**Product:** tool cabinet trolley for workshop diagnostics

**Who needs it and why**
- Car garages keep a computer, monitor, keyboard, printer, leads and meters in different places. Mechanics need them together, at the vehicle, and locked away at night.

**What it must hold**
- 24-inch monitor, about 560 x 350 mm, 8 kg. Its own plate takes three M6 screws: two 56 mm apart, one midway and 11 mm lower.
- Computer and accessories on a worktop, 25 kg.
- Keyboard up to 460 x 170 x 30 mm. Tray load 8 kg.
- Printer up to 500 x 450 x 300 mm, 20 kg.
- Three drawers, 50 kg each, at least 600 x 450 x 60 mm inside, opening at least 480 mm.
- Leads with plugs up to 45 mm across.

**Use**
- Standing work: keyboard 850 to 1,100 mm above the floor, screen centre 1,150 to 1,500 mm.
- Covers stay open unaided and never stand in the aisle while the equipment is used. Hand force below 60 N.
- One key action locks keyboard and drawers. Monitor and printer compartments lock too.
- A locked drawer resists a 300 N pull.
- Drawers stay shut while it rolls, and open with one hand.

**Size, mass and safety**
- Passes a 1,050 mm doorway with the wheels in any position.
- At most 850 mm deep and 1,750 mm high when closed.
- At most 150 kg empty.
- One drawer with 50 kg, right out, must not tip the otherwise empty cabinet.
- One person pushes it. The place they push takes a 250 N downward lean.
- It stays put when parked.

**Environment**
- Indoors, on concrete, with oil, dirt and wet floors.

**Business**
- 1,000 a year, middle price range. Cost matters, but not ahead of a solid feel.
- Processes and suppliers are open.

The designer's answer:

## What the loads ask for

Fully laden, the cabinet weighs about 134 kg empty + 150 in drawers + 25 + 20 + 8 + 8 = 345 kg. By the usual rule for casters, three wheels share it: 115 kg each. On an uneven floor a diagonal pair may carry nearly all of it, 173 kg each. Casters rated at 150 kg would be 23 kg short there, so I take casters rated at 200 kg, at some extra cost. They are still to be tested on such a floor.

Tipping is the harder case. A drawer 565 long, drawn out 550, has its middle 268 mm ahead of the cabinet. That decides where the wheels go.

## Stacking the equipment

From the ground up: casters to 170 mm, printer bay, three drawers, keyboard tray, worktop at 1,050, and a screen compartment to 1,580. The keyboard lies at 962 mm and the monitor bracket is centred at 1,327.

| Choice | Taken | Alternative, and why it loses |
|---|---|---|
| Screen cover | Lid with a front panel that folds under it | A one-piece lid, open 70°, hangs its lower edge 58 mm ahead of the cabinet at 1.96 m. Folded, that edge is 445 mm behind the front. Two side doors would each stand about 380 mm into the aisle |
| Printer cover | Door that swings up and slides in above the printer | A drop-down flap leaves about 390 mm in the aisle |
| Walls | Two skins, 44 mm over both | With one skin, the door tracks, 10 mm deep behind the inner skin, would show outside |
| Caster axis | 54 mm from front and rear | At 100 mm, a 50 kg drawer tips with 196 N m against 197 N m standing: no margin |
| Drawer locking | One bar behind all four | Four separate locks need four key actions |

## Keeping it upright

With the front wheels trailing rearward, the tipping line is 54 + 32 = 86 mm behind the front. The drawer tips with 50 × 9.81 × 0.354 = 173 N m. With that drawer out, I estimate the empty cabinet's centre of mass 196 mm behind that line: 134 × 9.81 × 0.196 = 258 N m, a factor of 1.5. Two such drawers right out make 346 N m and would tip it. An interlock must be added that lets out only one of the three drawers at a time; its room beside or behind them has to be worked out, and it adds cost.

## The body and its wheels

Flanged inner skins nest in the outer skins. Between them are the door tracks, the nuts and the ends of two caster channels. These run across the body on top of the floor, and the inner skins stand on them, so wheel loads go into the walls. The caster bolts straddle each inner skin.

Hat sections 14 mm high stiffen the worktop, shelf, lid and drawer floors. Under a 50 kg drawer the hat takes about 5/8 of the load: 307 N × 716 / 8 = 27.5 N m, or 60 MPa in the hat alone.

## A lid that stays down, then stays up

Lid and panel weigh about 11 kg. Shut, their weight turns the lid down with 11 × 9.81 × 0.42 = 45 N m, against about 2 × 190 N × 0.101 m = 38 N m from two 150 N gas struts, which push about a quarter harder when compressed. Open, the struts have 2 × 150 × 0.123 = 37 N m against about 16, so the lid stays up. Magnets hold the folded panel to the struts.

## Drawers, latch and lock

Full-extension ball slides, 45 x 550 and rated 75 kg a pair, carry 50 kg plus about 7 kg of drawer. A latch slides inside each pull, its barb 4 mm deep in the right wall. One finger moves the trigger 5 mm to free it while the same hand pulls.

The drawer key turns a cranked rod, which lifts the bar 14.8 mm. Its hooks rise through a catch on each drawer and end 9.8 mm above it. At a 300 N pull the hook's prong sees 300 × 4.2 / 16.3 = 77 MPa. Panel and bay door each have a cam lock that drives two wire bolts.

## Materials and processes at 1,000 a year

Laser cutting and folding suit this volume without press tools. Small parts used in twos, fours or eights justify moulds.

| Pieces | Material | Process, and what it asks |
|---|---|---|
| Wall skins, floor, worktop, ledges, lid cheeks, monitor bracket, magnet holders, door stops | DC01, 1.5 mm | Laser, brake, weld, powder coat: corner reliefs, 16 mm flanges for most spot welds |
| Back, shelf, lid, panel, bay door, tracks, hats | DC01, 1.2 mm | Same: room for the coat around moving panels |
| Tray, drawers, fronts, bolt guides | DC01, 1.0 mm | Same: corners close enough to weld |
| Strut brackets, drawer catches | DC01, 2 mm | Laser, powder coat; brackets folded |
| Caster channels, backing plates | S235, 2 and 3 mm | Laser, powder coat; channels folded |
| Lock bar, guide, cams | DC01, 2, 1.5 and 2 mm | Laser, zinc plate; bar and guide folded. A thin coat keeps the play |
| Lock rod, bolts | S355 wire, 6 and 5 mm | Bent, zinc plated |
| Pulls | 6063-T6 | Extruded, sawn, tapped, anodised |
| Handle bar | 6063-T6 tube | Rolled to a bow, drilled |
| Handle elbows, latches | PA6-GF30 | Moulded: draft, cored sections |
| Pull end caps | TPE | Moulded |
| Door pins and glides | Acetal | Turned from bar |
| Latch springs | Stainless 304 | Coiled |
| Mats, liners | Foam | Die cut |

Slides, struts, casters, locks, hinges, grommets, magnets, the door's cup pull, bumpers, screw covers and fasteners are bought.

## Order of assembly

1. Weld nuts, brackets and tracks to their sheets.
2. Weld the channels to the floor, stand the inner skins on them, then add shelf, worktop and back. The outer skins close the walls last.
3. Powder coat.
4. Fit casters, handle and grommets, then the lock guide with its rod and bar.
5. Lay the door's pins in their tracks, put in the door and screw it to them.
6. Fit slides and drawers, then lid, struts and panel.

## Check against the brief

Two needs of my own are missed. The model below has no drawer interlock, and it can't be released until one is added. It is also 16 kg over my mass budget.

| Target | Verdict |
|---|---|
| 1,050 mm doorway | Met: 947 mm over handle and swivelled wheels |
| Depth 850, height 1,750 | Met: about 750 over swivelled brake pedals; 1,580 |
| Empty mass 150 kg | Met by estimate at 134 kg; to be weighed. My own budget of 118 is missed: where 16 kg can come off, and what that does to the tipping factor, has to be worked out |
| Monitor size and fixing | Met: 683 mm between struts, 511 mm from mat to lid stiffener; three M6 nuts |
| Monitor, worktop, tray and printer loads | To be tested; design loads 100, 300, 100 and 250 N |
| Keyboard | Met: 40 mm clear height, 715 x 546 mm opening |
| Printer size | Met: 738 x 547 x 341 mm clear |
| Drawer room and travel | Met: 715 x 546 opening, 71 deep at the low back; 550 travel |
| 50 kg a drawer | Slides meet it; complete drawer to be tested |
| Plugs of 45 mm | Met: 54 mm inside the grommets |
| Working heights | Met: keyboard at 962 mm, monitor screws at 1,338 to 1,349 mm |
| Covers stay open, out of the aisle | Met by estimate: struts 37 N m against 16; panel's lower edge 445 mm behind the front, bay door inside. The magnets' hold on the panel is to be tested |
| Hand force 60 N | About 40 N estimated for shutting the lid; lid and bay door to be tested |
| Locking | Met: half a turn for all four fronts; separate locks for the two compartments |
| 300 N on a locked drawer | To be tested; hook at 77 MPa |
| Shut while rolling, one-handed opening | Latch provided; to be tested on rough floors |
| One loaded drawer out | Met by estimate for an evenly spread load, factor 1.5; to be tested |
| 250 N lean on the handle | To be tested; the bar sees about 22 MPa |
| One person pushes it | Not shown; the push at 345 kg is to be tested |
| Stays parked | Two braked casters; holding to be tested |
| Wet, oily floor | Coated steel with drains; to be tested |
| Middle price | Not costed; pieces and bought parts have to be priced before release |

Another weak spot is shutting the lid: the hand must hold the panel about 7° off plumb so that its foot passes the ledges. Hanging free, it would land on them, so a guide that leads the foot past the ledges has to be worked out before release.

design.py (build123d, millimetres) builds the pieces and their assembly, and ends with product, the parts list, where each made piece names the folder of its shop programs. Its other words: bodies: what moves as one, the first standing still; joins: how the copies of a body hold; joints: a tree, each at 0 in the pose drawn; stops: copies that meet at the end of a range; loops: pins that close a linkage; springs: their two ends; order: each copy with the way it comes from, and how far; show: about six seconds of the product at work; carries: the load of its use; yearly: how many are made in a year; spec: the ratings, loads, sizes and flows of such a product. Part 1 of 2:

FILE: design.py
"""Mobile diagnostic workstation: a welded steel cabinet on casters, with a lidded hutch, a keyboard tray, three drawers and a printer bay."""
from math import atan2, cos, degrees, radians, sin

from build123d import *


# Sheet; every inside bend radius is one thickness
THIN, COVER, SKIN, STOUT, HEAVY = 1.0, 1.2, 1.5, 2.0, 3.0
CORNER_GAP = 0.2  # between the flanges of one piece; the weld that closes it isn't drawn
LAP, NEST = 16, 0.3  # flanges for spot welds, and the play of a wall's inner skin in its outer one

# Body: x = 0 is its middle, y = 0 its front, z = 0 the ground
WIDTH, DEPTH, HEIGHT, OPENING = 850, 620, 1580, 762
OUT, IN, HANDS = WIDTH / 2, OPENING / 2, (-1, 1)
BASE, SILL, SHELF, RAIL, DECK, KNEE = 170, 206, 226, 1002, 1050, 1465
SLOPE_RUN = 105
SILL_DEPTH, RAIL_RETURN = 48, 25
REAR = DEPTH - COVER
SIDE = [(0, BASE), (DEPTH, BASE), (DEPTH, HEIGHT), (SLOPE_RUN, HEIGHT), (0, KNEE)]
LEDGE_W, LEDGE_BAND, LEDGE_SET, LEDGE_END = 15, 20, 28.5, 594
STIFFENER_L, STIFFENER_H, STIFFENER_Y = 716, 14, 310
BACKING = (100, 80)  # plates inside the walls, behind the handle and the struts
WINDOW, WINDOW_AT, DRAIN_D = (160, 360), (165, 810), 10  # let wash and powder into the walls, and the wash out
MAT, MAT_R = 3, 4
PORT_D, PORT_X, PORT_Z = 60, 324, 1111
PORTS = [(PORT_X, PORT_Z), (PORT_X, 500)]  # in the back
DECK_PORT, MAT_HOLE = (-PORT_X, 568), 80  # for the leads of keyboard and printer
MONITOR_W, MONITOR_H, MONITOR_OFF, MONITOR_Z = 118, 130, 24, 1327
MONITOR_HOLES = [(-28, 22), (0, 11), (28, 22)]

# Fasteners
CLINCH_HOLE, CLINCH_D, CLINCH_H = 8.7, 11, 4  # self-clinching nut M6
WELD_NUT_HOLE = 10.5  # takes the collar of DIN 929 M8
RIVET_HOLE, M4_HOLE, M6_HOLE, M8_HOLE, WASHER, LOCK_WASHER = 4.2, 4.5, 6.6, 9, 1.6, 0.8

# Continuous hinges, lid and front panel, sized as they stand when shut
HINGE_L, KNUCKLES, KNUCKLE_R, LEAF, LEAF_T = 756, 60, 3, 22, 1.2
HINGE_RIVETS, RIVET_SET = [118 * i for i in range(-3, 4)], 14
LID_HALF, LID_T, NOSE = IN - 2, 25.5, 1445
LID_UNDER = HEIGHT - LID_T
REAR_PIN, FRONT_PIN = (DEPTH, LID_UNDER - KNUCKLE_R), (23.5, NOSE - KNUCKLE_R)
BACK_TOP, PANEL_TOP = REAR_PIN[1] - KNUCKLE_R, FRONT_PIN[1] - KNUCKLE_R
LID = [(0, NOSE), (0, KNEE), (SLOPE_RUN, HEIGHT), (DEPTH - KNUCKLE_R, HEIGHT), (DEPTH - KNUCKLE_R, LID_UNDER)]
PANEL_T, PANEL_STEP, PANEL_FOOT, RECESS, PANEL_LOCK_Z = 26, 1130, 1056, 18, 1170
LID_OPEN, PANEL_FOLD, PANEL_OVER = 70, 93.5, 4
BUMPER_D, BUMPER_T, BUMPER_X, BUMPER_Y = 10, 3, 371, 230

# Gas struts
STRUT_X, STRUT_FOOT, BRACKET_W, STRUT_STROKE = 349, (500, 1479), 23, 180
STRUT_HEAD = (171, HEIGHT - COVER - BRACKET_W / 2)
ROD_D, TUBE_D, ROD_OUT, SOCKET_L, STUD_NECK = 6, 15, 205, 18, 14
MAGNET_D, MAGNET_T, MAGNET_ALONG = 20, 5, 300

# Tray and drawers, from the top down
SLIDE_T, SLIDE_L, SLIDE_Y, SLIDE_DROP = 13.2, 550, 20, 24  # 45 mm ball slide, which wants 12.7 to 13.5 of side room
SLIDE_WEB, SLIDE_HOLES = 1.5, (35, 259, 515)  # on the slides' 32 mm pitch
MIDDLE_TRAVEL, INNER_TRAVEL = 225, 325
DRAWER_HALF, DRAWER_L, DRAWER_H, TRAY_H, DRAWER_GAP = IN - SLIDE_T, 565, 105, 53, 7
FLOOR_UP = THIN + STIFFENER_H  # the front hangs this far below the floor
TRAY_TOP, HEM = 996, 6
HEIGHTS = [TRAY_H, DRAWER_H, DRAWER_H, DRAWER_H]
TOPS = [TRAY_TOP - sum(HEIGHTS[:i]) - i * DRAWER_GAP for i in range(4)]
DRAWN, MIDDLE_DRAWN = [96, 196, 298, 421], [15, 40, 35, 105]
PULL = [(8, 0), (8, 2), (-8, 2), (-20, -7), (-20, -20), (-18.2, -20), (-18.2, -14), (0, -14), (0, 0)]
PULL_VOID = [(-3, 0.3), (-7.5, 0.3), (-18.2, -7.8), (-18.2, -12.3), (-3, -12.3)]
PULL_HALF, PULL_R, CAP_END, CAP_HOOD, CAP_WALL = 376, 0.6, 2, 11, 1.6
PULL_WALL, PULL_SCREWS, PULL_SCREW_DROP, SLIT_Y, SLIT_W = -PULL_VOID[0][0], (-300, 0, 300), 8, -10.5, 8
CAP_PLUG, CAP_NECK, CAP_BARB = 9, 3, 0.3
CAP_NOTCH = [(-10, -25), (15, -25), (15, 2), (0, -14), (-10, -14)]

# Drawer latch: it slides in the pull, and a spring keeps its barb in a slot of the right wall
LATCH_BITE, LATCH_TRAVEL, LATCH_PLAY, LATCH_SLOT = 4, 5, 0.3, (11, 12)
LATCH_BED, LATCH_TOP, LATCH_T, LATCH_WEB, LATCH_RIB = PULL_VOID[3][1], PULL[7][1] - LATCH_PLAY, 5.5, 2, 2.5
TRIGGER_X, LATCH_END, BARB_Y, BARB_L = 40, 355, 9, 9.5
SPRING_D, SPRING_WIRE, SPRING_L, SPRING_FREE, SPRING_Y = 6, 0.6, 20, 26, -9.3
SPRING_AT = (PULL_SCREWS[2] + 2, SPRING_Y, LATCH_BED + LATCH_WEB + SPRING_D / 2)

# Locks: 19 mm hole with flats 16 apart
LOCK_D, LOCK_FLATS, LOCK_L, DRAWER_LOCK_L, LOCK_Z = 19, 16, 16, 30, (RAIL + DECK) / 2
WIRE, WIRE_BEND, CLIP_T, CAM_WASHER, STRIKE = 5, 7.5, 0.9, 1, (12, 9)
CAM_THROW, CAM_DEPTH, SPINDLE, BOLT_DEPTH, BOLT_LEG = 24, LOCK_L + 1, 7, 9, 18
BOLT_L, BOLT_EYE, BOLT_EXIT, BOLT_GUIDE_X = LID_HALF, WIRE + 1, (10, WIRE + 1), LID_HALF - 22
ROD_WIRE, ROD_BEND, CRANK_ANGLE, CRANK_WEB, ROD_FLAT, ROD_END = 6, 9, 30, 10, 14, REAR - 2.5
CRANK = 2 * ROD_BEND * (1 - cos(radians(CRANK_ANGLE))) + CRANK_WEB * sin(radians(CRANK_ANGLE))
FLAT_W, FLAT_T = 1.96 * ROD_WIRE, 0.4 * ROD_WIRE
GUIDE_HALF, GUIDE_FACE, GUIDE_Z, GUIDE_FOOT = 30, 587.5, (280, 1040), 20
GUIDE_RIVETS = [(s * (GUIDE_HALF + GUIDE_FOOT / 2), z) for s in (-1, 1) for z in (GUIDE_Z[0] + 25, GUIDE_Z[1] - 25)]
BAR_WEB, BAR_PLAY, HOOK_X, HOOK_Y, HOOK_W, HOOK_ARM, HOOK_RISE, HOOK_CLEAR = 609, 0.5, -19, 572.5, 7, 12, 15, 3
CATCH_W, CATCH_LAP, CATCH_TIP, HOOK_PLAY = 60, 30, GUIDE_FACE - 4, 2.5

# Bay door, stowed: its pins run in tracks inside the walls, and it lies on two glides
DOOR_HALF, DOOR_H, DOOR_T, DOOR_LIP, DOOR_PIVOT = LID_HALF, 391, 18, 11, 12
DOOR_Y, DOOR_TRAVEL, TRACK_Z, DOOR_LOCK_Z = 22, 374, 588, 263
DOOR_LOCK = TRACK_Z - DOOR_LOCK_Z
PIN_D, PIN_NECK_D, PIN_NECK_L, PIN_PLAY, TRACK_H, TRACK_FOOT = 14, 9, 2.5, 0.3, 10, 6
PIN_L = IN + SKIN + TRACK_H - COVER - 0.5 - DOOR_HALF
TRACK_AT = (DOOR_Y + DOOR_TRAVEL / 2, TRACK_Z + PIN_PLAY - 0.1)  # the pin lies on the track's coat
GLIDE_D, GLIDE_L, GLIDE_RIM, GLIDE_RIM_T, GLIDE_SEAT, GLIDE_BORE, GLIDE_EDGE = 24, 12, 31, 1.5, 4.4, 13, 0.5
GLIDE_AT = (DOOR_Y + (DOOR_T + GLIDE_D) / 2 + 0.5, TRACK_Z - (DOOR_T + GLIDE_D) / 2)  # close behind the shut door, so that its top can't be pushed in
CUP, CUP_R, CUP_Y = (100, 36), 3, 72 - DOOR_LOCK
DOOR_BUMPER_X, DOOR_MAGNET_D, DOOR_MAGNET_X, DOOR_MAGNET_GAP = 280, 15, 368, 1.5
DOOR_MAGNET_SEAT = DOOR_Y + DOOR_TRAVEL + DOOR_PIVOT + DOOR_MAGNET_GAP + MAGNET_T
SHELF_Y = DOOR_Y + DOOR_T / 2 + BUMPER_T

# Handle
HANDLE_Z, HANDLE_SPAN, HANDLE_OFF = 936, 460, 46
HANDLE_YS = [(DEPTH - HANDLE_SPAN) / 2, (DEPTH + HANDLE_SPAN) / 2]
GRIP_W, GRIP_H, GRIP_R, GRIP_WALL, GRIP_START, GRIP_STRAIGHT = 20, 40, 9, 1.5, 15.6, 40
GRIP_BOW, GRIP_EASE_R = 9, 150  # the bow eases into parallel ends
GRIP_BOW_R = (HANDLE_SPAN / 2 - GRIP_START - GRIP_STRAIGHT * (1 + cos(radians(GRIP_BOW)))) / sin(radians(GRIP_BOW)) - GRIP_EASE_R
GRIP_BENDS = [(GRIP_EASE_R, GRIP_BOW), (GRIP_BOW_R, -2 * GRIP_BOW), (GRIP_EASE_R, GRIP_BOW)]
POST_W, POST_T, POST_R, POST_ROUND, ELBOW_WALL, ELBOW_ARM, PLUG_D, PLUG_RIM = 49, 31, 14, 13, 3, 52, 14, 16
POST_H = HANDLE_OFF + POST_ROUND + 0.5
SCREW_SEAT, PLUG_SEAT, GRIP_RIVET = 4, POST_H - 2, 34

# Casters: the usual 115 x 100 plate, with four M8 holes on 92 x 76
CASTER_X, CASTER_SET, CASTER_H, CASTER_HOLES, PLATE_T = 354, 54, BASE, (92, 76), 3
CASTER_YS = (CASTER_SET, DEPTH - CASTER_SET)
WHEEL_D, WHEEL_W, HUB_D, TRAIL, AXLE_D = 125, 40, 88, 32, 12
CASTERS = [(x, y) for x in (-CASTER_X, CASTER_X) for y in CASTER_YS]
CASTER_BOLTS = [(x + i * CASTER_HOLES[0] / 2, y + j * CASTER_HOLES[1] / 2) for x, y in CASTERS for i in HANDS for j in HANDS]
SWIVELS = [12, 5, 0, 15]
PEDAL_PIN, PEDAL_SWING = (-48, 0, 149), 10
CHANNEL_L, CHANNEL_W, CHANNEL_H = 840, 104, 25


def inset(points, by, closed=True):
    """The corners of a line whose legs are moved to their left, each by its own amount or all by one."""
    pts = [Vector(p) for p in points]
    legs = [(b - a).normalized() for a, b in zip(pts, pts[1:] + pts[:closed])]
    by = by if isinstance(by, list) else [by] * len(legs)
    corners = []
    for i, p in enumerate(pts):
        if closed or 0 < i < len(legs):
            u, v = legs[i - 1], legs[i]
            corners.append(p + (v * by[i - 1] - u * by[i]) / u.cross(v).Z)
        else:
            end = -1 if i else 0
            corners.append(p + Vector(0, 0, 1).cross(legs[end]) * by[end])
    return [(c.X, c.Y) for c in corners]


def folded(points, t):
    """Section of a folded sheet, which lies to the left of the line through the points."""
    other = inset(points, t, closed=False)
    with BuildSketch() as section:
        Polygon(*points, *other[::-1])
        for a, b, c, opposite in zip(points, points[1:], points[2:], other[1:]):
            left = (Vector(b) - Vector(a)).cross(Vector(c) - Vector(b)).Z > 0
            for corner, radius in zip((opposite, b) if left else (b, opposite), (t, 2 * t)):
                fillet(section.vertices().sort_by_distance(corner)[0], radius)
    return section.sketch


def hat(half, height, foot, t):
    """Hat section with its feet on y = 0."""
    return folded([(-half - foot, 0), (t - half, 0), (t - half, height - t), (half - t, height - t), (half - t, 0), (half + foot, 0)], t)


def pan(outline, t, flanges):
    """A sheet on z = 0 within an anticlockwise outline; each edge is folded up to its flange's height, or left flat by 0."""
    floor = [Vector(p) for p in inset(outline, [2 * t if f else 0 for f in flanges])]
    rim = [Vector(p) for p in inset(outline, [t + CORNER_GAP if f else 0 for f in flanges])]
    relief = [t / 2 * bool(flanges[i - 1] and f) for i, f in enumerate(flanges)]
    with BuildPart() as part:
        with BuildSketch():
            Polygon(*floor)
            with Locations(*[p for p, r in zip(floor, relief) if r]):
                Circle(t / 2, mode=Mode.SUBTRACT)
        extrude(amount=t)
        for i, height in enumerate(flanges):
            if height:
                j = (i + 1) % len(floor)
                way, length = (floor[j] - floor[i]).normalized(), (floor[j] - floor[i]).length
                across = Plane(floor[i], x_dir=(-way.Y, way.X, 0), z_dir=way)
                with BuildSketch(across.offset(relief[i])):
                    add(folded([(-2 * t, height), (-2 * t, 0), (t, 0)], t))
                extrude(amount=length - relief[i] - relief[j], dir=way)
                start, end = ((rim[k] - floor[i]).dot(way) for k in (i, j))
                with BuildSketch(across.offset(start)), Locations((-2 * t, 2 * t)):
                    Rectangle(t, height - 2 * t, align=Align.MIN)
                extrude(amount=end - start)
    return part.part


def lapped(sheet, t, edges, height=LAP):
    """The sheet with a flange folded up at each edge, between two reliefs. An edge is its two ends on the outer face, and the flange's way."""
    with BuildPart() as part:
        add(sheet)
        for start, end, up in ([Vector(v) for v in edge] for edge in edges):
            inward, half = up.cross(end - start), (end - start).length / 2
            inward *= 1 if inward.dot(sheet.center() - start) > 0 else -1
            across = Plane((start + end) / 2, x_dir=inward, z_dir=inward.cross(up))
            with BuildSketch(across):
                Rectangle(3 * t, t, align=Align.MIN)
            extrude(amount=half + t, both=True, mode=Mode.SUBTRACT)
            with BuildSketch(across):
                add(folded([(0, height), (0, 0), (3 * t, 0)], t))
            extrude(amount=half, both=True)
    return part.part


def at_walls(start, end, up):
    """The edges of a sheet that lie on both walls, between two (y, z)."""
    return [((s * IN, *start), (s * IN, *end), up) for s in HANDS]


def oblong(x0, x1, y0, y1):
    return [(x0, y0), (x1, y0), (x1, y1), (x0, y1)]


def turned(*profile):
    """A solid of revolution about z, from (radius, z) corners."""
    with BuildPart() as part:
        with BuildSketch(Plane.XZ):
            Polygon(*profile)
        revolve()
    return part.part


def lock_hole():
    with BuildSketch() as hole:
        Circle(LOCK_D / 2 + 0.15)
        Rectangle(LOCK_FLATS + 0.3, 2 * LOCK_D, mode=Mode.INTERSECT)
    return hole.sketch


def swing(pin, angle):
    """A turn about a hinge pin that runs along x through (y, z)."""
    return Pos(0, *pin) * Rot(angle, 0, 0) * Pos(0, -pin[0], -pin[1])


def on(at, way, x=None):
    """A place whose z points the given way."""
    return Location(Plane(at, x_dir=x or ((0, 1, 0) if way[0] else (1, 0, 0)), z_dir=way))


def point(place, *at):
    return tuple((place * Pos(*at)).position)


X, Y, Z, LEFT, FRONT, DOWN = (1, 0, 0), (0, 1, 0), (0, 0, 1), (-1, 0, 0), (0, -1, 0), (0, 0, -1)
FACE = Plane((0, 0, 0), x_dir=(-1, 0, 0), z_dir=(0, 1, 0))
LID_AT = swing(REAR_PIN, -LID_OPEN)
PANEL_AT = LID_AT * swing(FRONT_PIN, PANEL_FOLD)
STRUT = Vector(point(LID_AT, 0, *STRUT_HEAD)) - Vector(0, *STRUT_FOOT)
STRUT_LEAN = degrees(atan2(-STRUT.Y, STRUT.Z))
STRUT_AT = Pos(0, *STRUT_FOOT) * Rot(STRUT_LEAN, 0, 0)
MAGNET_SEAT = PANEL_AT.inverse() * STRUT_AT * Pos(0, -TUBE_D / 2 - MAGNET_T, MAGNET_ALONG) * Rot(-90, 0, 0)
WALL_BRACKET_H, LID_BRACKET_H = IN - STRUT_X - STUD_NECK, LID_HALF - SKIN - STRUT_X - STUD_NECK


# ---- Body

def make_outer_side(hand):
    """Outer skin of the left (-1) or right (1) wall; its corners are welded and ground."""
    with BuildPart() as part:
        add(Plane.YZ.offset(-OUT) * pan(SIDE, SKIN, [OUT - IN] * len(SIDE)))
        with Locations(*[on((-(OUT + IN) / 2, y, BASE), (0, 0, -1)) for y in (DEPTH / 3, 2 * DEPTH / 3)]):
            Hole(DRAIN_D / 2, SKIN)
        with Locations(*[on((x, y, BASE), DOWN) for x, y in CASTER_BOLTS if x < -IN]):
            Hole(M8_HOLE / 2, SKIN)
        if hand < 0:
            with Locations(*[on((-OUT, y, HANDLE_Z), (-1, 0, 0)) for y in HANDLE_YS]):
                Hole(M6_HOLE / 2, SKIN)
        else:
            mirror(about=Plane.YZ, mode=Mode.REPLACE)
    return part.part


def make_inner_side(hand):
    """Inner skin of a wall. Its flanges nest in the outer skin's, tight at the front, and a tongue stands in each caster channel."""
    rim = inset(SIDE, [SKIN, SKIN + NEST, SKIN + NEST, SKIN + NEST, SKIN])
    line = [Vector(IN, *p) for p in ((rim[1][0], SILL), *rim[2:], (rim[0][0], PANEL_LOCK_Z), (rim[0][0], SILL))]
    with BuildPart() as part:
        with BuildSketch(Plane.YZ.offset(IN)):
            fillet(Polygon(*rim).vertices(), 2)
            with Locations(*[(y, BASE + SKIN) for y in CASTER_YS]):
                Rectangle(CHANNEL_W + 2 * NEST, 2 * (CHANNEL_H + NEST), mode=Mode.SUBTRACT)
            with Locations(*[(y, BASE + SKIN + STOUT) for y in CASTER_YS]):
                Rectangle(CHANNEL_W - 4 * STOUT, CHANNEL_H, align=(Align.CENTER, Align.MIN))
            with Locations(WINDOW_AT):
                RectangleRounded(*WINDOW, 20, mode=Mode.SUBTRACT)
            with Locations(*[(SLIDE_Y + y, top - SLIDE_DROP) for top in TOPS for y in SLIDE_HOLES]):
                Circle(RIVET_HOLE / 2, mode=Mode.SUBTRACT)
            with Locations(GLIDE_AT):
                Circle(CLINCH_HOLE / 2, mode=Mode.SUBTRACT)
            with Locations(TRACK_AT):  # its ends stop the door's pin
                RectangleRounded(DOOR_TRAVEL + PIN_D, PIN_D + 4 * PIN_PLAY, 4, mode=Mode.SUBTRACT)
            with Locations((BOLT_DEPTH + 1, PANEL_LOCK_Z), (DOOR_Y, DOOR_LOCK_Z)):
                SlotOverall(*STRIKE, rotation=90, mode=Mode.SUBTRACT)  # strikes of the bolts
            if hand > 0:
                with Locations(*[(BARB_Y - 1 + LATCH_SLOT[0] / 2, top + LATCH_TOP - LATCH_T / 2) for top in TOPS]):
                    RectangleRounded(*LATCH_SLOT, 1, mode=Mode.SUBTRACT)
        extrude(amount=SKIN)
    skin = lapped(part.part, SKIN, [(a + (b - a).normalized() * LAP, b - (b - a).normalized() * LAP, X) for a, b in zip(line, line[1:])])
    return skin if hand > 0 else mirror(skin, Plane.YZ)


def make_ledge(hand):
    """Its flange covers the gap behind the shut panel, and carries the lid on a bumper that keeps it clear near the hinge."""
    line = inset([(LEDGE_END, HEIGHT), SIDE[3], SIDE[4], (0, DECK)], LEDGE_SET, closed=False)
    with BuildPart() as part:
        add(Plane.YZ.offset(-IN) * pan(line + inset(line, LEDGE_BAND, closed=False)[::-1], SKIN, [LEDGE_W] * 3 + [0] * 5))
        if hand > 0:
            mirror(about=Plane.YZ, mode=Mode.REPLACE)
    return part.part


def make_floor():
    clear = CASTER_SET + CHANNEL_W / 2 + LAP
    with BuildPart() as part:
        with BuildSketch(Plane.YZ):
            add(folded([(SILL_DEPTH, SILL), (0, SILL), (0, BASE), (REAR, BASE)], SKIN))
        extrude(amount=IN, both=True)
        with Locations(*[(x, y, BASE + SKIN) for x, y in CASTER_BOLTS if abs(x) < IN]):
            Hole(M8_HOLE / 2, SKIN)
        with Locations(*[(s * IN / 2, DEPTH / 2, BASE + SKIN) for s in HANDS]):
            Hole(DRAIN_D / 2, SKIN)
    return lapped(part.part, SKIN, at_walls((clear, BASE), (DEPTH - clear, BASE), Z))


def make_shelf():
    with BuildPart() as part:
        with BuildSketch(Plane.YZ):
            add(folded([(REAR, SHELF - LAP), (REAR, SHELF), (SHELF_Y, SHELF), (SHELF_Y, SILL)], COVER))
        extrude(amount=IN, both=True)
    return lapped(part.part, COVER, at_walls((SHELF_Y + LAP, SHELF), (REAR - LAP, SHELF), DOWN))


def make_deck():
    with BuildPart() as part:
        with BuildSketch(Plane.YZ):
            add(folded([(REAR, DECK), (0, DECK), (0, RAIL), (RAIL_RETURN, RAIL)], SKIN))
        extrude(amount=IN, both=True)
        with BuildSketch(Plane.XZ), Locations((0, LOCK_Z)):
            add(lock_hole(), rotation=90)
        extrude(amount=-SKIN, mode=Mode.SUBTRACT)
        with Locations((*DECK_PORT, DECK)):
            Hole(PORT_D / 2, SKIN)
    rear = [((s * (GUIDE_HALF + GUIDE_FOOT + LAP), REAR, DECK), (s * (IN - LAP), REAR, DECK), DOWN) for s in HANDS]
    return lapped(part.part, SKIN, rear + at_walls((RAIL_RETURN + 2 * LAP, DECK), (REAR - LAP, DECK), DOWN))


def make_back():
    with BuildPart() as part:
        with BuildSketch(Plane.YZ):
            add(folded([(DEPTH, BASE), (DEPTH, BACK_TOP), (LEDGE_END + 1, BACK_TOP), (LEDGE_END + 1, BACK_TOP - 14)], COVER))
        extrude(amount=IN, both=True)
        with BuildSketch(Plane.XZ.offset(-DEPTH)):
            with Locations(*PORTS):
                Circle(PORT_D / 2)
            with Locations(*GUIDE_RIVETS):
                Circle(RIVET_HOLE / 2)
        extrude(amount=COVER, mode=Mode.SUBTRACT)
    runs = [(SHELF + LAP, DECK - 2 * LAP), (DECK + LAP, BACK_TOP - 2 * LAP)]
    return lapped(part.part, COVER, [edge for low, high in runs for edge in at_walls((DEPTH, low), (DEPTH, high), FRONT)])

def make_stiffener():
    with BuildPart() as part:
        with BuildSketch(Plane.YZ):
            add(hat(20, STIFFENER_H, 14, COVER))
        extrude(amount=STIFFENER_L / 2, both=True)
    return part.part

def make_caster_channel():
    """Lies on the floor and reaches into both walls, whose inner skins stand on it."""
    half = CHANNEL_W / 2
    with BuildPart() as part:
        with BuildSketch(Plane.YZ):
            add(folded([(-half, CHANNEL_H), (-half, 0), (half, 0), (half, CHANNEL_H)], STOUT))
        extrude(amount=CHANNEL_L / 2, both=True)
        with Locations((-CASTER_X, 0), (CASTER_X, 0)), GridLocations(*CASTER_HOLES, 2, 2):
            Hole(WELD_NUT_HOLE / 2, STOUT)
    return part.part


def make_backing_plate():
    with BuildPart() as part:
        with BuildSketch():
            RectangleRounded(*BACKING, 10)
            Circle(CLINCH_HOLE / 2, mode=Mode.SUBTRACT)
        extrude(amount=HEAVY)
    return part.part


def make_monitor_bracket():
    foot, corner = 16, 8
    with BuildPart() as part:
        with BuildSketch(Plane.XZ):
            add(hat(MONITOR_W / 2, MONITOR_OFF, foot, SKIN))
        extrude(amount=MONITOR_H / 2, both=True)
        chamfer(part.edges().filter_by(Axis.Z).group_by(lambda e: abs(e.center().X))[-1], corner)
        with BuildSketch():
            with Locations(*MONITOR_HOLES):
                Circle(CLINCH_HOLE / 2)
            with Locations((0, -MONITOR_H / 2)):
                Circle(5)
        extrude(amount=MONITOR_OFF, mode=Mode.SUBTRACT)
    return part.part


def make_strut_bracket(height):
    with BuildPart() as part:
        with BuildSketch(Plane.XZ):
            add(hat(14, height, 12, STOUT))
        extrude(amount=BRACKET_W / 2, both=True)
        Hole(WELD_NUT_HOLE / 2, height)
    return part.part


def make_angle(t, width, height, foot, eye=0):
    """Stands on z = 0 with its foot toward +x; eye is the height of a hole for a bolt."""
    with BuildPart() as part:
        with BuildSketch(Plane.XZ):
            add(folded([(0, height), (0, 0), (foot, 0)], t))
        extrude(amount=width / 2, both=True)
        if eye:
            with Locations(on((t, 0, eye), X)):
                Hole(BOLT_EYE / 2, t)
    return part.part


def make_mat(width, depth, hole=None):
    with BuildPart() as part:
        with BuildSketch():
            RectangleRounded(width, depth, MAT_R, align=(Align.CENTER, Align.MIN))
            if hole:
                with Locations(hole):
                    Circle(MAT_HOLE / 2, mode=Mode.SUBTRACT)
        extrude(amount=MAT)
    return part.part


DECK_MAT_Y = LEDGE_SET + 4
DECK_MAT = (OPENING - 5, REAR - DECK_MAT_Y - 2, (DECK_PORT[0], DECK_PORT[1] - DECK_MAT_Y))
BAY_MAT = (OPENING - 5, REAR - SHELF_Y - 4)
LINER = (2 * DRAWER_HALF - 6, DRAWER_L - 6)
BOLT_GUIDE = (THIN, 20, 15, 14, BOLT_DEPTH - COVER)
DOOR_STOP = (SKIN, 18, 23, LAP)


# ---- Lid and front panel

def make_lid():
    with BuildPart() as part:
        with BuildSketch(Plane.YZ):
            add(folded([(DEPTH - LEAF - 2, LID_UNDER), *LID[::-1], (LEAF, NOSE)], COVER))
        extrude(amount=LID_HALF, both=True)
        with Locations(*[(x, REAR_PIN[0] - RIVET_SET, LID_UNDER + COVER) for x in HINGE_RIVETS]):
            Hole(RIVET_HOLE / 2, COVER)
    return part.part


def make_lid_cheek(hand):
    """Closes an end of the lid; its foot lies on the bumper."""
    top = inset(LID, -COVER, closed=False)
    under = inset(LID[:4], -LID_T, closed=False)
    front, rear, foot = STRUT_HEAD[0] + 45, LEDGE_END - 4, 18
    with BuildPart() as part:
        with BuildSketch(Plane.YZ.offset(-LID_HALF)) as web:
            Polygon((COVER, NOSE + COVER), (LID_T, NOSE + COVER), *under[1:3], (front - 2, LID_UNDER), (front - 2, LID_UNDER + 3 * SKIN),
                    (front, LID_UNDER + 3 * SKIN), (front, LID_UNDER + 2 * SKIN), (rear, LID_UNDER + 2 * SKIN),
                    (rear, LID_UNDER + 3 * SKIN), (rear + 2, LID_UNDER + 3 * SKIN), (rear + 2, LID_UNDER + COVER),
                    (top[3][0], LID_UNDER + COVER), *top[3:0:-1])
            fillet([v for v in web.vertices() if v.X < 2 or v.X > top[3][0] - 1 or v.Y > top[3][1] - 1], 2)
        extrude(amount=SKIN)
        with BuildSketch(Plane.XZ.offset(-front)):
            add(folded([(-LID_HALF, LID_UNDER + 4 * SKIN), (-LID_HALF, LID_UNDER), (foot - LID_HALF, LID_UNDER)], SKIN))
        extrude(amount=rear - front, dir=(0, 1, 0))
        if hand > 0:
            mirror(about=Plane.YZ, mode=Mode.REPLACE)
    return part.part


def make_front_panel():
    """A pan whose lower edge steps back and ends in a finger pull."""
    bend = 2 * COVER
    with BuildPart() as part:
        add(FACE * pan(oblong(-LID_HALF, LID_HALF, PANEL_STEP, PANEL_TOP), COVER, [RECESS / 2, PANEL_T, LEAF, PANEL_T]))
        with BuildSketch(Plane.YZ):
            add(folded([(bend, PANEL_STEP), (RECESS, PANEL_STEP), (RECESS, PANEL_FOOT + COVER), (COVER, PANEL_FOOT + COVER), (COVER, PANEL_FOOT + 11)], COVER))
        extrude(amount=LID_HALF - COVER - CORNER_GAP, both=True)
        with BuildSketch(FACE), Locations((0, PANEL_LOCK_Z)):
            add(lock_hole())
        extrude(amount=COVER, mode=Mode.SUBTRACT)
        with BuildSketch(Plane.YZ), Locations((BOLT_DEPTH, PANEL_LOCK_Z)):
            SlotOverall(*BOLT_EXIT, rotation=90)
        extrude(amount=LID_HALF, both=True, mode=Mode.SUBTRACT)
        with Locations(*[(x, FRONT_PIN[0] - RIVET_SET, PANEL_TOP) for x in HINGE_RIVETS]):
            Hole(RIVET_HOLE / 2, COVER)
    return part.part


def make_magnet_holder():
    """Stands on the panel's back and holds a magnet square to the strut."""
    tip, heel = (point(MAGNET_SEAT, 0, y, -SKIN)[1:] for y in (-13, 14))
    back = RECESS + COVER
    with BuildPart() as part:
        with BuildSketch(Plane.YZ):
            add(folded([tip, heel, (back, heel[1]), (back, heel[1] - 16)], SKIN))
        extrude(amount=11, both=True)
    return part.part


def make_leaf(moving):  # the knuckles are solid, not curled
    """Continuous hinge along x: the fixed leaf carries the pin, the moving one has the rivet holes."""
    pitch, up = HINGE_L / KNUCKLES, 1 if moving else -1
    with BuildPart() as part:
        with BuildSketch(Plane.YZ):
            Circle(KNUCKLE_R)
            Polygon(*oblong(-LEAF, 0, *sorted((up * KNUCKLE_R, up * (KNUCKLE_R - LEAF_T)))))
        extrude(amount=HINGE_L / 2, both=True)
        with Locations((up * pitch / 2, 0)), GridLocations(2 * pitch, 0, KNUCKLES // 2, 1):
            Box(pitch + 0.3, 2 * KNUCKLE_R + 2, 2 * KNUCKLE_R, mode=Mode.SUBTRACT)
        Cylinder(1.6 if moving else 1.5, HINGE_L, rotation=(0, 90, 0), mode=Mode.SUBTRACT if moving else Mode.ADD)
        if moving:
            with Locations(*[(x, -RIVET_SET, KNUCKLE_R) for x in HINGE_RIVETS]):
                Hole(RIVET_HOLE / 2, LEAF_T)
    return part.part


def make_strut_rod():  # piston and gland are plain
    piston = ROD_OUT + 10
    return turned((0, SOCKET_L), (ROD_D / 2, SOCKET_L), (ROD_D / 2, piston), (6.2, piston), (6.2, piston + 10), (0, piston + 10))


def make_strut_tube():
    end, r, gland = STRUT.length - SOCKET_L, TUBE_D / 2, ROD_D / 2 + 0.05
    return turned((gland, ROD_OUT), (r - 1, ROD_OUT), (r, ROD_OUT + 1), (r, end - 2), (r - 2, end), (0, end), (0, end - 5),
                  (6.25, end - 5), (6.25, ROD_OUT + 10), (gland, ROD_OUT + 10))


def make_ball_socket():
    with BuildPart() as part:
        Cylinder(7, SOCKET_L, align=(Align.CENTER, Align.CENTER, Align.MIN))
        Sphere(7)
        Sphere(5.05, mode=Mode.SUBTRACT)
        Cylinder(4, 8, rotation=(0, 90, 0), align=(Align.CENTER, Align.CENTER, Align.MIN), mode=Mode.SUBTRACT)
    return part.part


def make_ball_stud():
    """10 mm ball on an M8 stud; the origin is the ball's centre."""
    with BuildPart() as part:
        Sphere(5)
        add(turned((0, 0), (3, 0), (3, STUD_NECK), (4, STUD_NECK), (4, STUD_NECK + 10), (0, STUD_NECK + 10)))
        with BuildSketch(Plane.XY.offset(STUD_NECK)):
            RegularPolygon(6.5, 6, major_radius=False)
        extrude(amount=-4)
    return part.part


# ---- Tray and drawers; the origin is the middle of the front's top edge

def make_drawer(height):
    """Floor, rimmed sides and back, welded at the corners; the back is low, to clear the hook of the drawer above."""
    half, floor, bend, rim, back = DRAWER_HALF, FLOOR_UP - height, 2 * THIN, 10, -16
    with BuildPart() as part:
        with BuildSketch(Plane.XZ.offset(-THIN - bend)):
            add(folded([(rim - half, -THIN), (-half, -THIN), (-half, floor), (half, floor), (half, -THIN), (half - rim, -THIN)], THIN))
        extrude(amount=DRAWER_L - THIN - 2 * bend, dir=(0, 1, 0))
        with BuildSketch(Plane.YZ):  # the lip for the front, and the back
            add(folded([(bend, floor - rim), (bend, floor), (DRAWER_L, floor), (DRAWER_L, back), (DRAWER_L + rim, back)], THIN))
        extrude(amount=half - bend, both=True)
        with BuildSketch(Plane.XY.offset(floor + bend)):  # above their bends, sides and back reach on to the corner welds
            Polygon(*oblong(half - THIN, half, DRAWER_L - bend, DRAWER_L - THIN - CORNER_GAP))
            Polygon(*oblong(half - bend, half - THIN - CORNER_GAP, DRAWER_L - THIN, DRAWER_L))
            mirror(about=Plane.YZ)
        extrude(amount=back - THIN - floor - bend)
        with Locations(*[on((0, SLIDE_Y + y, -SLIDE_DROP), (1, 0, 0)) for y in SLIDE_HOLES]):
            Hole(RIVET_HOLE / 2, half)
    return part.part


def make_catch():
    """Lies under the floor and stands out behind it; the lock's hook rises through its slot."""
    with BuildPart() as part:
        with BuildSketch():
            with Locations((0, CATCH_TIP - HOOK_Y)):
                RectangleRounded(CATCH_W, CATCH_TIP - DRAWER_L + CATCH_LAP, 6, align=(Align.CENTER, Align.MAX))
            RectangleRounded(STOUT + 2 * HOOK_PLAY, HOOK_W + 2 * HOOK_PLAY, 1, mode=Mode.SUBTRACT)
        extrude(amount=STOUT)
    return part.part


def make_drawer_front(height):
    """Its lower edge is hemmed outward."""
    half, low = DRAWER_HALF + THIN, 2 * THIN - height
    with BuildPart() as part:
        add(FACE * pan(oblong(-half, half, low, 0), THIN, [0, 14, 18, 14]))
        with BuildSketch(Plane.YZ), Locations((-THIN, low)):
            Circle(2 * THIN)
            Circle(THIN, mode=Mode.SUBTRACT)
            Rectangle(4 * THIN, 2 * THIN, align=(Align.CENTER, Align.MIN), mode=Mode.SUBTRACT)
            with Locations((-2 * THIN, 0)):
                Rectangle(THIN, HEM - 2 * THIN, align=Align.MIN)
        extrude(amount=half - 3 * THIN, both=True)
        with Locations(*[on((x, 0, -PULL_SCREW_DROP), FRONT) for x in PULL_SCREWS]):
            Hole(M4_HOLE / 2, THIN)
    return part.part


def pull_section():
    with BuildSketch() as section:
        Polygon(*PULL)
        Polygon(*PULL_VOID, mode=Mode.SUBTRACT)
        with Locations((SLIT_Y, LATCH_BED)):
            Rectangle(SLIT_W, 6, mode=Mode.SUBTRACT)
        fillet([v for v in section.vertices() if (v.X, v.Y) != (0, 0)], PULL_R)
    return section.sketch


def make_pull():
    with BuildPart() as part:
        with BuildSketch(Plane.YZ):
            add(pull_section())
        extrude(amount=PULL_HALF, both=True)
        with Locations(*[on((x, 0, -PULL_SCREW_DROP), Y) for x in PULL_SCREWS]):
            Hole(2, PULL_WALL)  # tapped M4
    return part.part


def make_latch():
    """A strip inside the pull, with a trigger that hangs through the slit near the middle, and an arm that passes the drawer's corner.
    The pull's right screw stands in the spring's pocket: it seats the spring, and stops the latch both ways."""
    near, far = SLIT_Y - SLIT_W / 2 + LATCH_PLAY, SLIT_Y + SLIT_W / 2 - LATCH_PLAY
    front, rear, web = PULL_VOID[3][0] + 0.5, -PULL_WALL - 0.5, LATCH_BED + LATCH_WEB
    rest, stop, seat = SPRING_AT[0] - 4, SPRING_AT[0] + LATCH_TRAVEL, SPRING_AT[0] + SPRING_L
    inner, outer, tip = DRAWER_HALF + THIN + LATCH_TRAVEL + LATCH_PLAY, IN - 0.7, IN + LATCH_BITE
    keel, corner, pocket = LATCH_END - 20, PULL_HALF - 0.5, SPRING_Y - SPRING_D / 2 - LATCH_PLAY
    with BuildPart() as part:
        with BuildSketch(Plane.XY.offset(LATCH_BED)):
            Polygon(*oblong(TRIGGER_X, LATCH_END, front, rear))
            Polygon(*oblong(rest + 1, stop - 1, SPRING_Y - 1.5, SPRING_Y + 1.5), mode=Mode.SUBTRACT)  # a blade holds the spring back while the screw goes in
        extrude(amount=LATCH_WEB)
        with BuildSketch(Plane.XY.offset(web)):
            Polygon(*oblong(rest - LATCH_RIB, rest, pocket - LATCH_RIB, rear))
            Polygon(*oblong(seat, seat + LATCH_RIB, pocket, rear - 1))
            Polygon(*oblong(stop, seat + LATCH_RIB, pocket - LATCH_RIB, pocket))
        extrude(amount=4.5, taper=1)
        with BuildSketch(Plane.XY.offset(web)):
            Polygon(*oblong(stop, LATCH_END, rear - LATCH_RIB, rear))
            Polygon(*oblong(TRIGGER_X, TRIGGER_X + 20, rear - LATCH_RIB, rear))
        extrude(amount=-web, taper=1)
        with BuildSketch(Plane.XY.offset(LATCH_BED)):
            Polygon(*oblong(TRIGGER_X + 2, TRIGGER_X + 6, near, far))
        extrude(amount=-9, taper=1)
        with BuildSketch(Plane.XY.offset(LATCH_BED)):
            Polygon(*oblong(keel, LATCH_END + 10, near, far))
        extrude(amount=LATCH_TOP - LATCH_BED)
        with BuildSketch(Plane.XY.offset(LATCH_TOP)):
            Polygon((keel, near), (corner, near), (corner, -9), (outer, -4), (outer, BARB_Y), (tip, BARB_Y), (tip, BARB_Y + 2),
                    (tip - 5.5, BARB_Y + BARB_L), (inner, BARB_Y + BARB_L), (inner, 1 - LATCH_PLAY), (inner - 1, -LATCH_PLAY),
                    (LATCH_END + 8, -LATCH_PLAY), (LATCH_END + 1, far), (keel, far))
        extrude(amount=-LATCH_T, taper=1)
        for start, end, roof in ((keel, LATCH_END, LATCH_BED), (LATCH_END - LATCH_RIB, corner, LATCH_TOP - LATCH_WEB)):  # cored out from below
            with BuildSketch(Plane.XY.offset(LATCH_TOP - LATCH_T)):
                Polygon(*oblong(start + LATCH_RIB, end - LATCH_RIB, near + LATCH_RIB, far - LATCH_RIB))
            extrude(amount=roof - LATCH_TOP + LATCH_T, taper=1, mode=Mode.SUBTRACT)
    return part.part


def make_latch_spring():
    return turned(*oblong(SPRING_D / 2 - SPRING_WIRE, SPRING_D / 2, 0, SPRING_L))


CAP_ROOM = inset([*PULL[1:5], (PULL[0][0], PULL[4][1])], -0.1)


def cap_hood():
    with BuildPart() as part:
        with BuildSketch(Plane.YZ.offset(-CAP_HOOD)) as rim:
            Polygon(*inset(CAP_ROOM, -CAP_WALL - 0.25))
            fillet(rim.vertices(), 2)
        extrude(amount=CAP_HOOD + CAP_END, taper=1)
        fillet(part.edges().group_by(Axis.X)[-1], 1)
    return part.part


def make_end_cap(hand):
    """A hood over the pull's end, with a soft, hollow plug whose barb is squeezed into it; x = 0 is the pull's end."""
    with BuildPart() as part:
        add(cap_hood())
        with BuildSketch(Plane.YZ):
            Polygon(*CAP_ROOM)
        extrude(amount=-CAP_HOOD, taper=-0.6, mode=Mode.SUBTRACT)
        with BuildSketch(Plane.YZ):
            Polygon(*oblong(-0.1, 15, -25, 0.1))
        extrude(amount=-CAP_HOOD, taper=-0.6, mode=Mode.SUBTRACT)
        with BuildSketch(Plane.YZ.offset(CAP_END)):
            Polygon(*CAP_NOTCH)
        extrude(amount=-CAP_HOOD - CAP_END, taper=-0.6, mode=Mode.SUBTRACT)
        with BuildSketch(Plane.YZ) as neck:
            Polygon(*inset(PULL_VOID, 0.1))
            fillet(neck.vertices(), 0.7)
        extrude(amount=-CAP_NECK)
        with BuildSketch(Plane.YZ.offset(-CAP_NECK)) as barb:
            Polygon(*inset(PULL_VOID, -CAP_BARB))
            fillet(barb.vertices(), 1.1)
        extrude(amount=CAP_NECK - CAP_PLUG, taper=6)
        with BuildSketch(Plane.YZ):
            Polygon(*inset(PULL_VOID, CAP_WALL))
        extrude(amount=-CAP_PLUG, taper=-1, mode=Mode.SUBTRACT)
        if hand < 0:
            mirror(about=Plane.YZ, mode=Mode.REPLACE)
    return part.part


def make_rail(member):
    """One of a slide's three rails; x = 0 is the wall, y = 0 the front end. Balls, stops and detents are inside the unit."""
    web = SLIDE_T - SLIDE_WEB
    half = {
        "outer": [(0, 0), (SLIDE_WEB, 0), (SLIDE_WEB, 19.1), (9.6, 19.1), (9.6, 17), (11, 17), (11, 20.5), (9, 22.5), (2, 22.5), (0, 20.5)],
        "middle": [(4, 0), (5.5, 0), (5.5, 12.7), (10.1, 12.7), (10.1, 10.7), (11.5, 10.7), (11.5, 16.9), (9.5, 16.9), (9.5, 19), (1.6, 19), (1.6, 14), (4, 12)],
        "inner": [(web, 0), (SLIDE_T, 0), (SLIDE_T, 10.6), (10, 10.6), (10, 12.6), (5.6, 12.6), (5.6, 11), (7.4, 9.2), (web, 9.2)]}[member]
    with BuildPart() as part:
        with BuildSketch(Plane.XZ):
            Polygon(*half)
            mirror(about=Plane.XZ)
        extrude(amount=SLIDE_L, dir=(0, 1, 0))
        if member == "inner":
            with Locations((9.4, 0.6, 0)):
                Box(7, 1.2, 18.4)
        if member != "middle":
            with Locations(*[on((0, y, 0), (1, 0, 0)) for y in SLIDE_HOLES]):
                Hole(RIVET_HOLE / 2, SLIDE_T)
    return part.part


# ---- Locks; z = 0 is the sheet's face, and z runs inward

def make_lock_body(length, sheet):
    with BuildPart() as part:
        add(turned((6.1, -4), (9, -4), (11.5, -2), (11.5, 0), (LOCK_D / 2, 0), (LOCK_D / 2, length), (6.1, length)))
        with BuildSketch(), GridLocations(LOCK_FLATS + 4, 0, 2, 1):
            Rectangle(4, LOCK_D)
        extrude(amount=length, mode=Mode.SUBTRACT)
        with BuildSketch(Plane.XY.offset(sheet)), GridLocations(LOCK_FLATS, 0, 2, 1):
            Rectangle(2, LOCK_D)
        extrude(amount=CLIP_T, mode=Mode.SUBTRACT)
    return part.part


def make_lock_plug(length, for_rod):
    """Its tail is a slotted socket for the lock rod, or a square spindle tapped M4 for a cam."""
    tail, r = (10, 7.8) if for_rod else (1, 7)
    with BuildPart() as part:
        add(turned((0, -5), (6.8, -5), (6.8, -4.1), (6, -4.1), (6, length + 0.1), (r, length + 0.1), (r, length + tail), (0, length + tail)))
        with Locations((0, 0, -5)):
            Box(1.6, 8, 8, mode=Mode.SUBTRACT)
        with BuildSketch(Plane.XY.offset(length + tail)):
            Rectangle(*((FLAT_T + 0.3, FLAT_W + 0.4) if for_rod else (SPINDLE, SPINDLE)))
        extrude(amount=-tail if for_rod else STOUT - 0.2, mode=Mode.SUBTRACT if for_rod else Mode.ADD)
        if not for_rod:
            with Locations((0, 0, length + tail + STOUT)):
                Hole(2, 11)
    return part.part


def make_lock_clip():
    with BuildPart() as part:
        with BuildSketch():
            RectangleRounded(26, 28, 3)
            with Locations((0, -LOCK_D / 2), (0, 0)):
                Rectangle(LOCK_FLATS - 2, LOCK_D, mode=Mode.SUBTRACT)
        extrude(amount=CLIP_T)
    return part.part


def make_lock_cam():
    with BuildPart() as part:
        with BuildSketch():
            SlotCenterToCenter(2 * CAM_THROW, 16, rotation=90)
            Rectangle(SPINDLE + 0.2, SPINDLE + 0.2, mode=Mode.SUBTRACT)
            with GridLocations(0, 2 * CAM_THROW, 1, 2):
                Circle(WIRE / 2 + 0.15, mode=Mode.SUBTRACT)
        extrude(amount=STOUT)
    return part.part


def make_bolt():
    """Drawn back, it lies in its guide with its tip just inside the edge of panel or door."""
    with BuildPart() as part:
        with BuildLine(Plane.XZ):
            FilletPolyline((0, BOLT_LEG), (0, 0), (BOLT_L, 0), radius=WIRE_BEND)
        with BuildSketch(Plane.XY.offset(BOLT_LEG)):
            Circle(WIRE / 2)
        sweep()
    return part.part


ROD_JOURNAL = GUIDE_FACE + SKIN + 0.5 - DRAWER_LOCK_L
ROD_PIN = ROD_END - DRAWER_LOCK_L - ROD_JOURNAL - 2 * ROD_BEND * sin(radians(CRANK_ANGLE)) - CRANK_WEB * cos(radians(CRANK_ANGLE))

def make_lock_rod():
    """From its flat in the lock, along y, to the crank that lifts the bar."""
    round_from = ROD_FLAT + 1.2 * ROD_WIRE
    with BuildPart() as part:
        with BuildLine(Plane.YZ):
            shaft = Line((round_from, 0), (ROD_JOURNAL, 0))
            down = JernArc(shaft @ 1, shaft % 1, ROD_BEND, -CRANK_ANGLE)
            web = PolarLine(down @ 1, CRANK_WEB, -CRANK_ANGLE)
            level = JernArc(web @ 1, web % 1, ROD_BEND, CRANK_ANGLE)
            PolarLine(level @ 1, ROD_PIN, 0)
        with BuildSketch(Plane.XZ.offset(-round_from)):
            Circle(ROD_WIRE / 2)
        sweep()
        with BuildSketch(Plane.XZ.offset(-round_from)):
            Circle(ROD_WIRE / 2)
        with BuildSketch(Plane.XZ.offset(-ROD_FLAT)):
            Rectangle(FLAT_W, FLAT_T)
        loft()
        with BuildSketch(Plane.XZ.offset(-ROD_FLAT)):
            Rectangle(FLAT_W, FLAT_T)
        extrude(amount=ROD_FLAT)
    return part.part


HOOK_FEET = [top - height + FLOOR_UP - STOUT - HOOK_CLEAR - HOOK_RISE - HOOK_ARM for top, height in zip(TOPS, HEIGHTS)]


def make_lock_guide():
    wing, r = FLAT_W / 2 + 0.3, ROD_WIRE / 2
    with BuildPart() as part:
        with BuildSketch(Plane((0, REAR, GUIDE_Z[0]), x_dir=(-1, 0, 0), z_dir=(0, 0, 1))):
            add(hat(GUIDE_HALF, REAR - GUIDE_FACE, GUIDE_FOOT, SKIN))
        extrude(amount=GUIDE_Z[1] - GUIDE_Z[0], dir=(0, 0, 1))
        with BuildSketch(Plane.XZ.offset(-REAR)):
            with Locations(*[(HOOK_X, z + HOOK_ARM / 2 + CRANK) for z in HOOK_FEET]):
                Rectangle(STOUT + 2 * BAR_PLAY, HOOK_ARM + 2 * CRANK + 4)
            with Locations((0, LOCK_Z)):
                Circle(r + 0.2)
                Polygon((wing, -r / 2), (wing, r / 2), (1, r), (-1, r), (-wing, r / 2), (-wing, -r / 2), (-1, -r), (1, -r))  # lets the rod's flat through
            with Locations(*GUIDE_RIVETS):
                Circle(RIVET_HOLE / 2)
        extrude(amount=REAR - GUIDE_FACE, mode=Mode.SUBTRACT)
    return part.part


def make_lock_bar():
    """A Z that runs in the guide, with a hook for each drawer and a cross slot for the crank."""
    left, right, front = HOOK_X - STOUT / 2, GUIDE_HALF - SKIN - STOUT - BAR_PLAY, GUIDE_FACE + SKIN + BAR_PLAY
    low, high, tip = HOOK_FEET[-1] - 10, LOCK_Z - CRANK + 10, HOOK_Y - HOOK_W / 2
    with BuildPart() as part:
        with BuildSketch(Plane.XY.offset(low)):
            add(folded([(left + STOUT, front), (left + STOUT, BAR_WEB), (right + STOUT, BAR_WEB), (right + STOUT, REAR - BAR_PLAY)], STOUT))
        extrude(amount=high - low, dir=(0, 0, 1))
        with BuildSketch(Plane.YZ.offset(left)), Locations(*[(0, z) for z in HOOK_FEET]):
            Polygon((front, 0), (front, HOOK_ARM), (tip + HOOK_W, HOOK_ARM), (tip + HOOK_W, HOOK_ARM + HOOK_RISE - 4),
                    (HOOK_Y + 1, HOOK_ARM + HOOK_RISE), (HOOK_Y - 1, HOOK_ARM + HOOK_RISE), (tip, HOOK_ARM + HOOK_RISE - 4), (tip, 4), (tip + 4, 0))
        extrude(amount=STOUT)
        with BuildSketch(Plane.XZ.offset(-BAR_WEB)), Locations((0, LOCK_Z - CRANK)):
            SlotCenterToCenter(2 * CRANK + 3, ROD_WIRE + 0.4)
        extrude(amount=-STOUT, mode=Mode.SUBTRACT)
    return part.part


# ---- Bay door; z runs inward from its face, y up, and y = 0 is the pivot

def make_door():
    """A pan with return lips: those at the sides run on the glides, and the lowest carries the bumpers."""
    low, end = DOOR_PIVOT - DOOR_H, COVER + CORNER_GAP
    with BuildPart() as part:
        add(pan(oblong(-DOOR_HALF, DOOR_HALF, low, DOOR_PIVOT), COVER, [DOOR_T] * 4))
        with BuildSketch():
            with Locations((0, -DOOR_LOCK)):
                add(lock_hole())
            with Locations((0, CUP_Y)):
                RectangleRounded(*CUP, CUP_R)
        extrude(amount=COVER, mode=Mode.SUBTRACT)
        with BuildSketch(Plane.YZ):
            with Locations((-DOOR_LOCK, BOLT_DEPTH)):
                SlotOverall(*BOLT_EXIT)
            with Locations((0, DOOR_T / 2)):
                Circle(M4_HOLE / 2)
        extrude(amount=DOOR_HALF, both=True, mode=Mode.SUBTRACT)
    sides = [((s * DOOR_HALF, low + end, DOOR_T), (s * DOOR_HALF, DOOR_PIVOT - end, DOOR_T), (-s, 0, 0)) for s in HANDS]
    foot = [(s * (DOOR_BUMPER_X + BUMPER_D), low, DOOR_T) for s in HANDS]
    return lapped(part.part, COVER, [*sides, (*foot, Y)], DOOR_LIP)


def make_door_cup():
    """Recessed pull that snaps into the door."""
    (width, height), wall, deep = CUP, 1.5, 15
    with BuildPart() as part:
        with BuildSketch():
            RectangleRounded(width + 10, height + 10, CUP_R + 5)
            with Locations((0, 3)):
                RectangleRounded(width - 4, height - 10, CUP_R, mode=Mode.SUBTRACT)
        extrude(amount=-wall)
        with BuildSketch():
            RectangleRounded(width - 0.2, height - 0.2, CUP_R)
        extrude(amount=deep)
        with BuildSketch(Plane.YZ):
            Polygon((-height / 2 - 0.5, COVER), (height / 2 + 0.5, COVER), (height / 2 - 0.2, 6), (0.2 - height / 2, 6))
        extrude(amount=width / 6, both=True)
        with BuildSketch():
            RectangleRounded(width - 2 * wall, height - 2 * wall, CUP_R - wall)
        extrude(amount=deep - wall, mode=Mode.SUBTRACT)
    return part.part


def make_door_pin():
    """Tapped M4; it is laid in its track, and screwed on from inside the door. Its neck passes the glide's rim."""
    r, neck = PIN_D / 2, PIN_NECK_D / 2
    return turned((2, 0), (neck, 0), (neck, PIN_NECK_L), (r, PIN_NECK_L), (r, PIN_L), (2, PIN_L))


def make_door_glide():
    """The door rides up on its round, and its rim keeps the door off the wall."""
    r, rim, bore, hole = GLIDE_D / 2, GLIDE_RIM / 2, GLIDE_BORE / 2, M6_HOLE / 2
    return turned((hole, 0), (rim, 0), (rim, GLIDE_RIM_T - GLIDE_EDGE), (rim - GLIDE_EDGE, GLIDE_RIM_T), (r, GLIDE_RIM_T),
                  (r, GLIDE_L - GLIDE_EDGE), (r - GLIDE_EDGE, GLIDE_L), (bore, GLIDE_L), (bore, GLIDE_SEAT), (hole, GLIDE_SEAT))


def make_door_track():
    """A hat section behind the slot in the inner skin."""
    with BuildPart() as part:
        with BuildSketch(Plane.XZ):
            add(hat(PIN_D / 2 + PIN_PLAY + COVER, TRACK_H, TRACK_FOOT, COVER))
        extrude(amount=DOOR_TRAVEL / 2 + PIN_D, both=True)
    return part.part


# ---- Handle; z runs out from the wall, y along the bar

ARM = Plane((0, 0, HANDLE_OFF), x_dir=(1, 0, 0), z_dir=(0, 1, 0))
GRIP_RIVET_AT = on((0, GRIP_RIVET, HANDLE_OFF - GRIP_W / 2 - ELBOW_WALL), DOWN)


def elbow_post():
    with BuildPart() as part:
        with BuildSketch(Plane.XY.offset(HANDLE_OFF)) as section:
            RectangleRounded(POST_W, POST_T, POST_R)
        extrude(amount=POST_H - HANDLE_OFF)
        fillet(part.edges().group_by(Axis.Z)[-1], POST_ROUND)
        extrude(section.sketch, amount=-HANDLE_OFF, taper=0.6)
    return part.part


def elbow_socket():
    """Takes the bar's end, which butts on the post, between four lands that leave it no play."""
    with BuildPart() as part:
        with BuildSketch(ARM.offset(POST_R)):
            RectangleRounded(GRIP_H + 0.3, GRIP_W + 0.3, GRIP_R)
        extrude(amount=ELBOW_ARM - POST_R, taper=-0.6)
        with BuildSketch(ARM.offset(POST_R)):
            with GridLocations(0, GRIP_W + 2, 1, 2):
                Rectangle(10, 2)
            with GridLocations(GRIP_H + 2, 0, 2, 1):
                Rectangle(2, 2)
        extrude(amount=GRIP_RIVET + 6 - POST_R, mode=Mode.SUBTRACT)
        add(elbow_post(), mode=Mode.SUBTRACT)
    return part.part


def elbow_hollow():
    """Leaves a boss that stands on the wall, so that the screw clamps solid plastic."""
    with BuildPart() as part:
        with BuildSketch():
            RectangleRounded(POST_W - 2 * ELBOW_WALL + 1, POST_T - 2 * ELBOW_WALL + 1, POST_R - ELBOW_WALL)
        extrude(amount=POST_H - ELBOW_WALL, taper=0.6)
        fillet(part.edges().group_by(Axis.Z)[-1], POST_ROUND - ELBOW_WALL)
        with BuildSketch():
            Circle(PLUG_D / 2 + 2)
        extrude(amount=POST_H, taper=-0.6, mode=Mode.SUBTRACT)
    return part.part


def elbow_bore():
    """Down to the screw's seat, with a recess for the cover's rim."""
    with BuildPart() as part:
        with BuildSketch(Plane.XY.offset(PLUG_SEAT)):
            Circle(PLUG_D / 2)
        extrude(amount=SCREW_SEAT - PLUG_SEAT, taper=0.6)
        with BuildSketch(Plane.XY.offset(PLUG_SEAT)):
            Circle(PLUG_RIM / 2 + 0.2)
        extrude(amount=POST_H - PLUG_SEAT, taper=-1)
    return part.part


def make_elbow():
    with BuildPart() as part:
        add(elbow_post())
        with BuildSketch(ARM):
            RectangleRounded(GRIP_H + 2 * ELBOW_WALL, GRIP_W + 2 * ELBOW_WALL, GRIP_R + ELBOW_WALL)
        extrude(amount=ELBOW_ARM)
        add([elbow_hollow(), elbow_socket(), elbow_bore()], mode=Mode.SUBTRACT)
        Hole(M6_HOLE / 2, POST_H)
        with Locations(GRIP_RIVET_AT):
            Hole(RIVET_HOLE / 2, ELBOW_WALL)
    return part.part


def make_screw_cover():
    """A soft cup with two barbed ribs, on z = 0 with its rim."""
    r, rib = PLUG_D / 2 - 0.4, PLUG_D / 2 + 0.3
    return turned((0, 0.3), (r - 1.2, 0.3), (r - 1.2, -8), (r, -8), (rib, -5.5), (r, -5), (rib, -2.5), (r, -2), (r, 0), (PLUG_RIM / 2, 0), (PLUG_RIM / 2, 1.4), (0, 1.4))
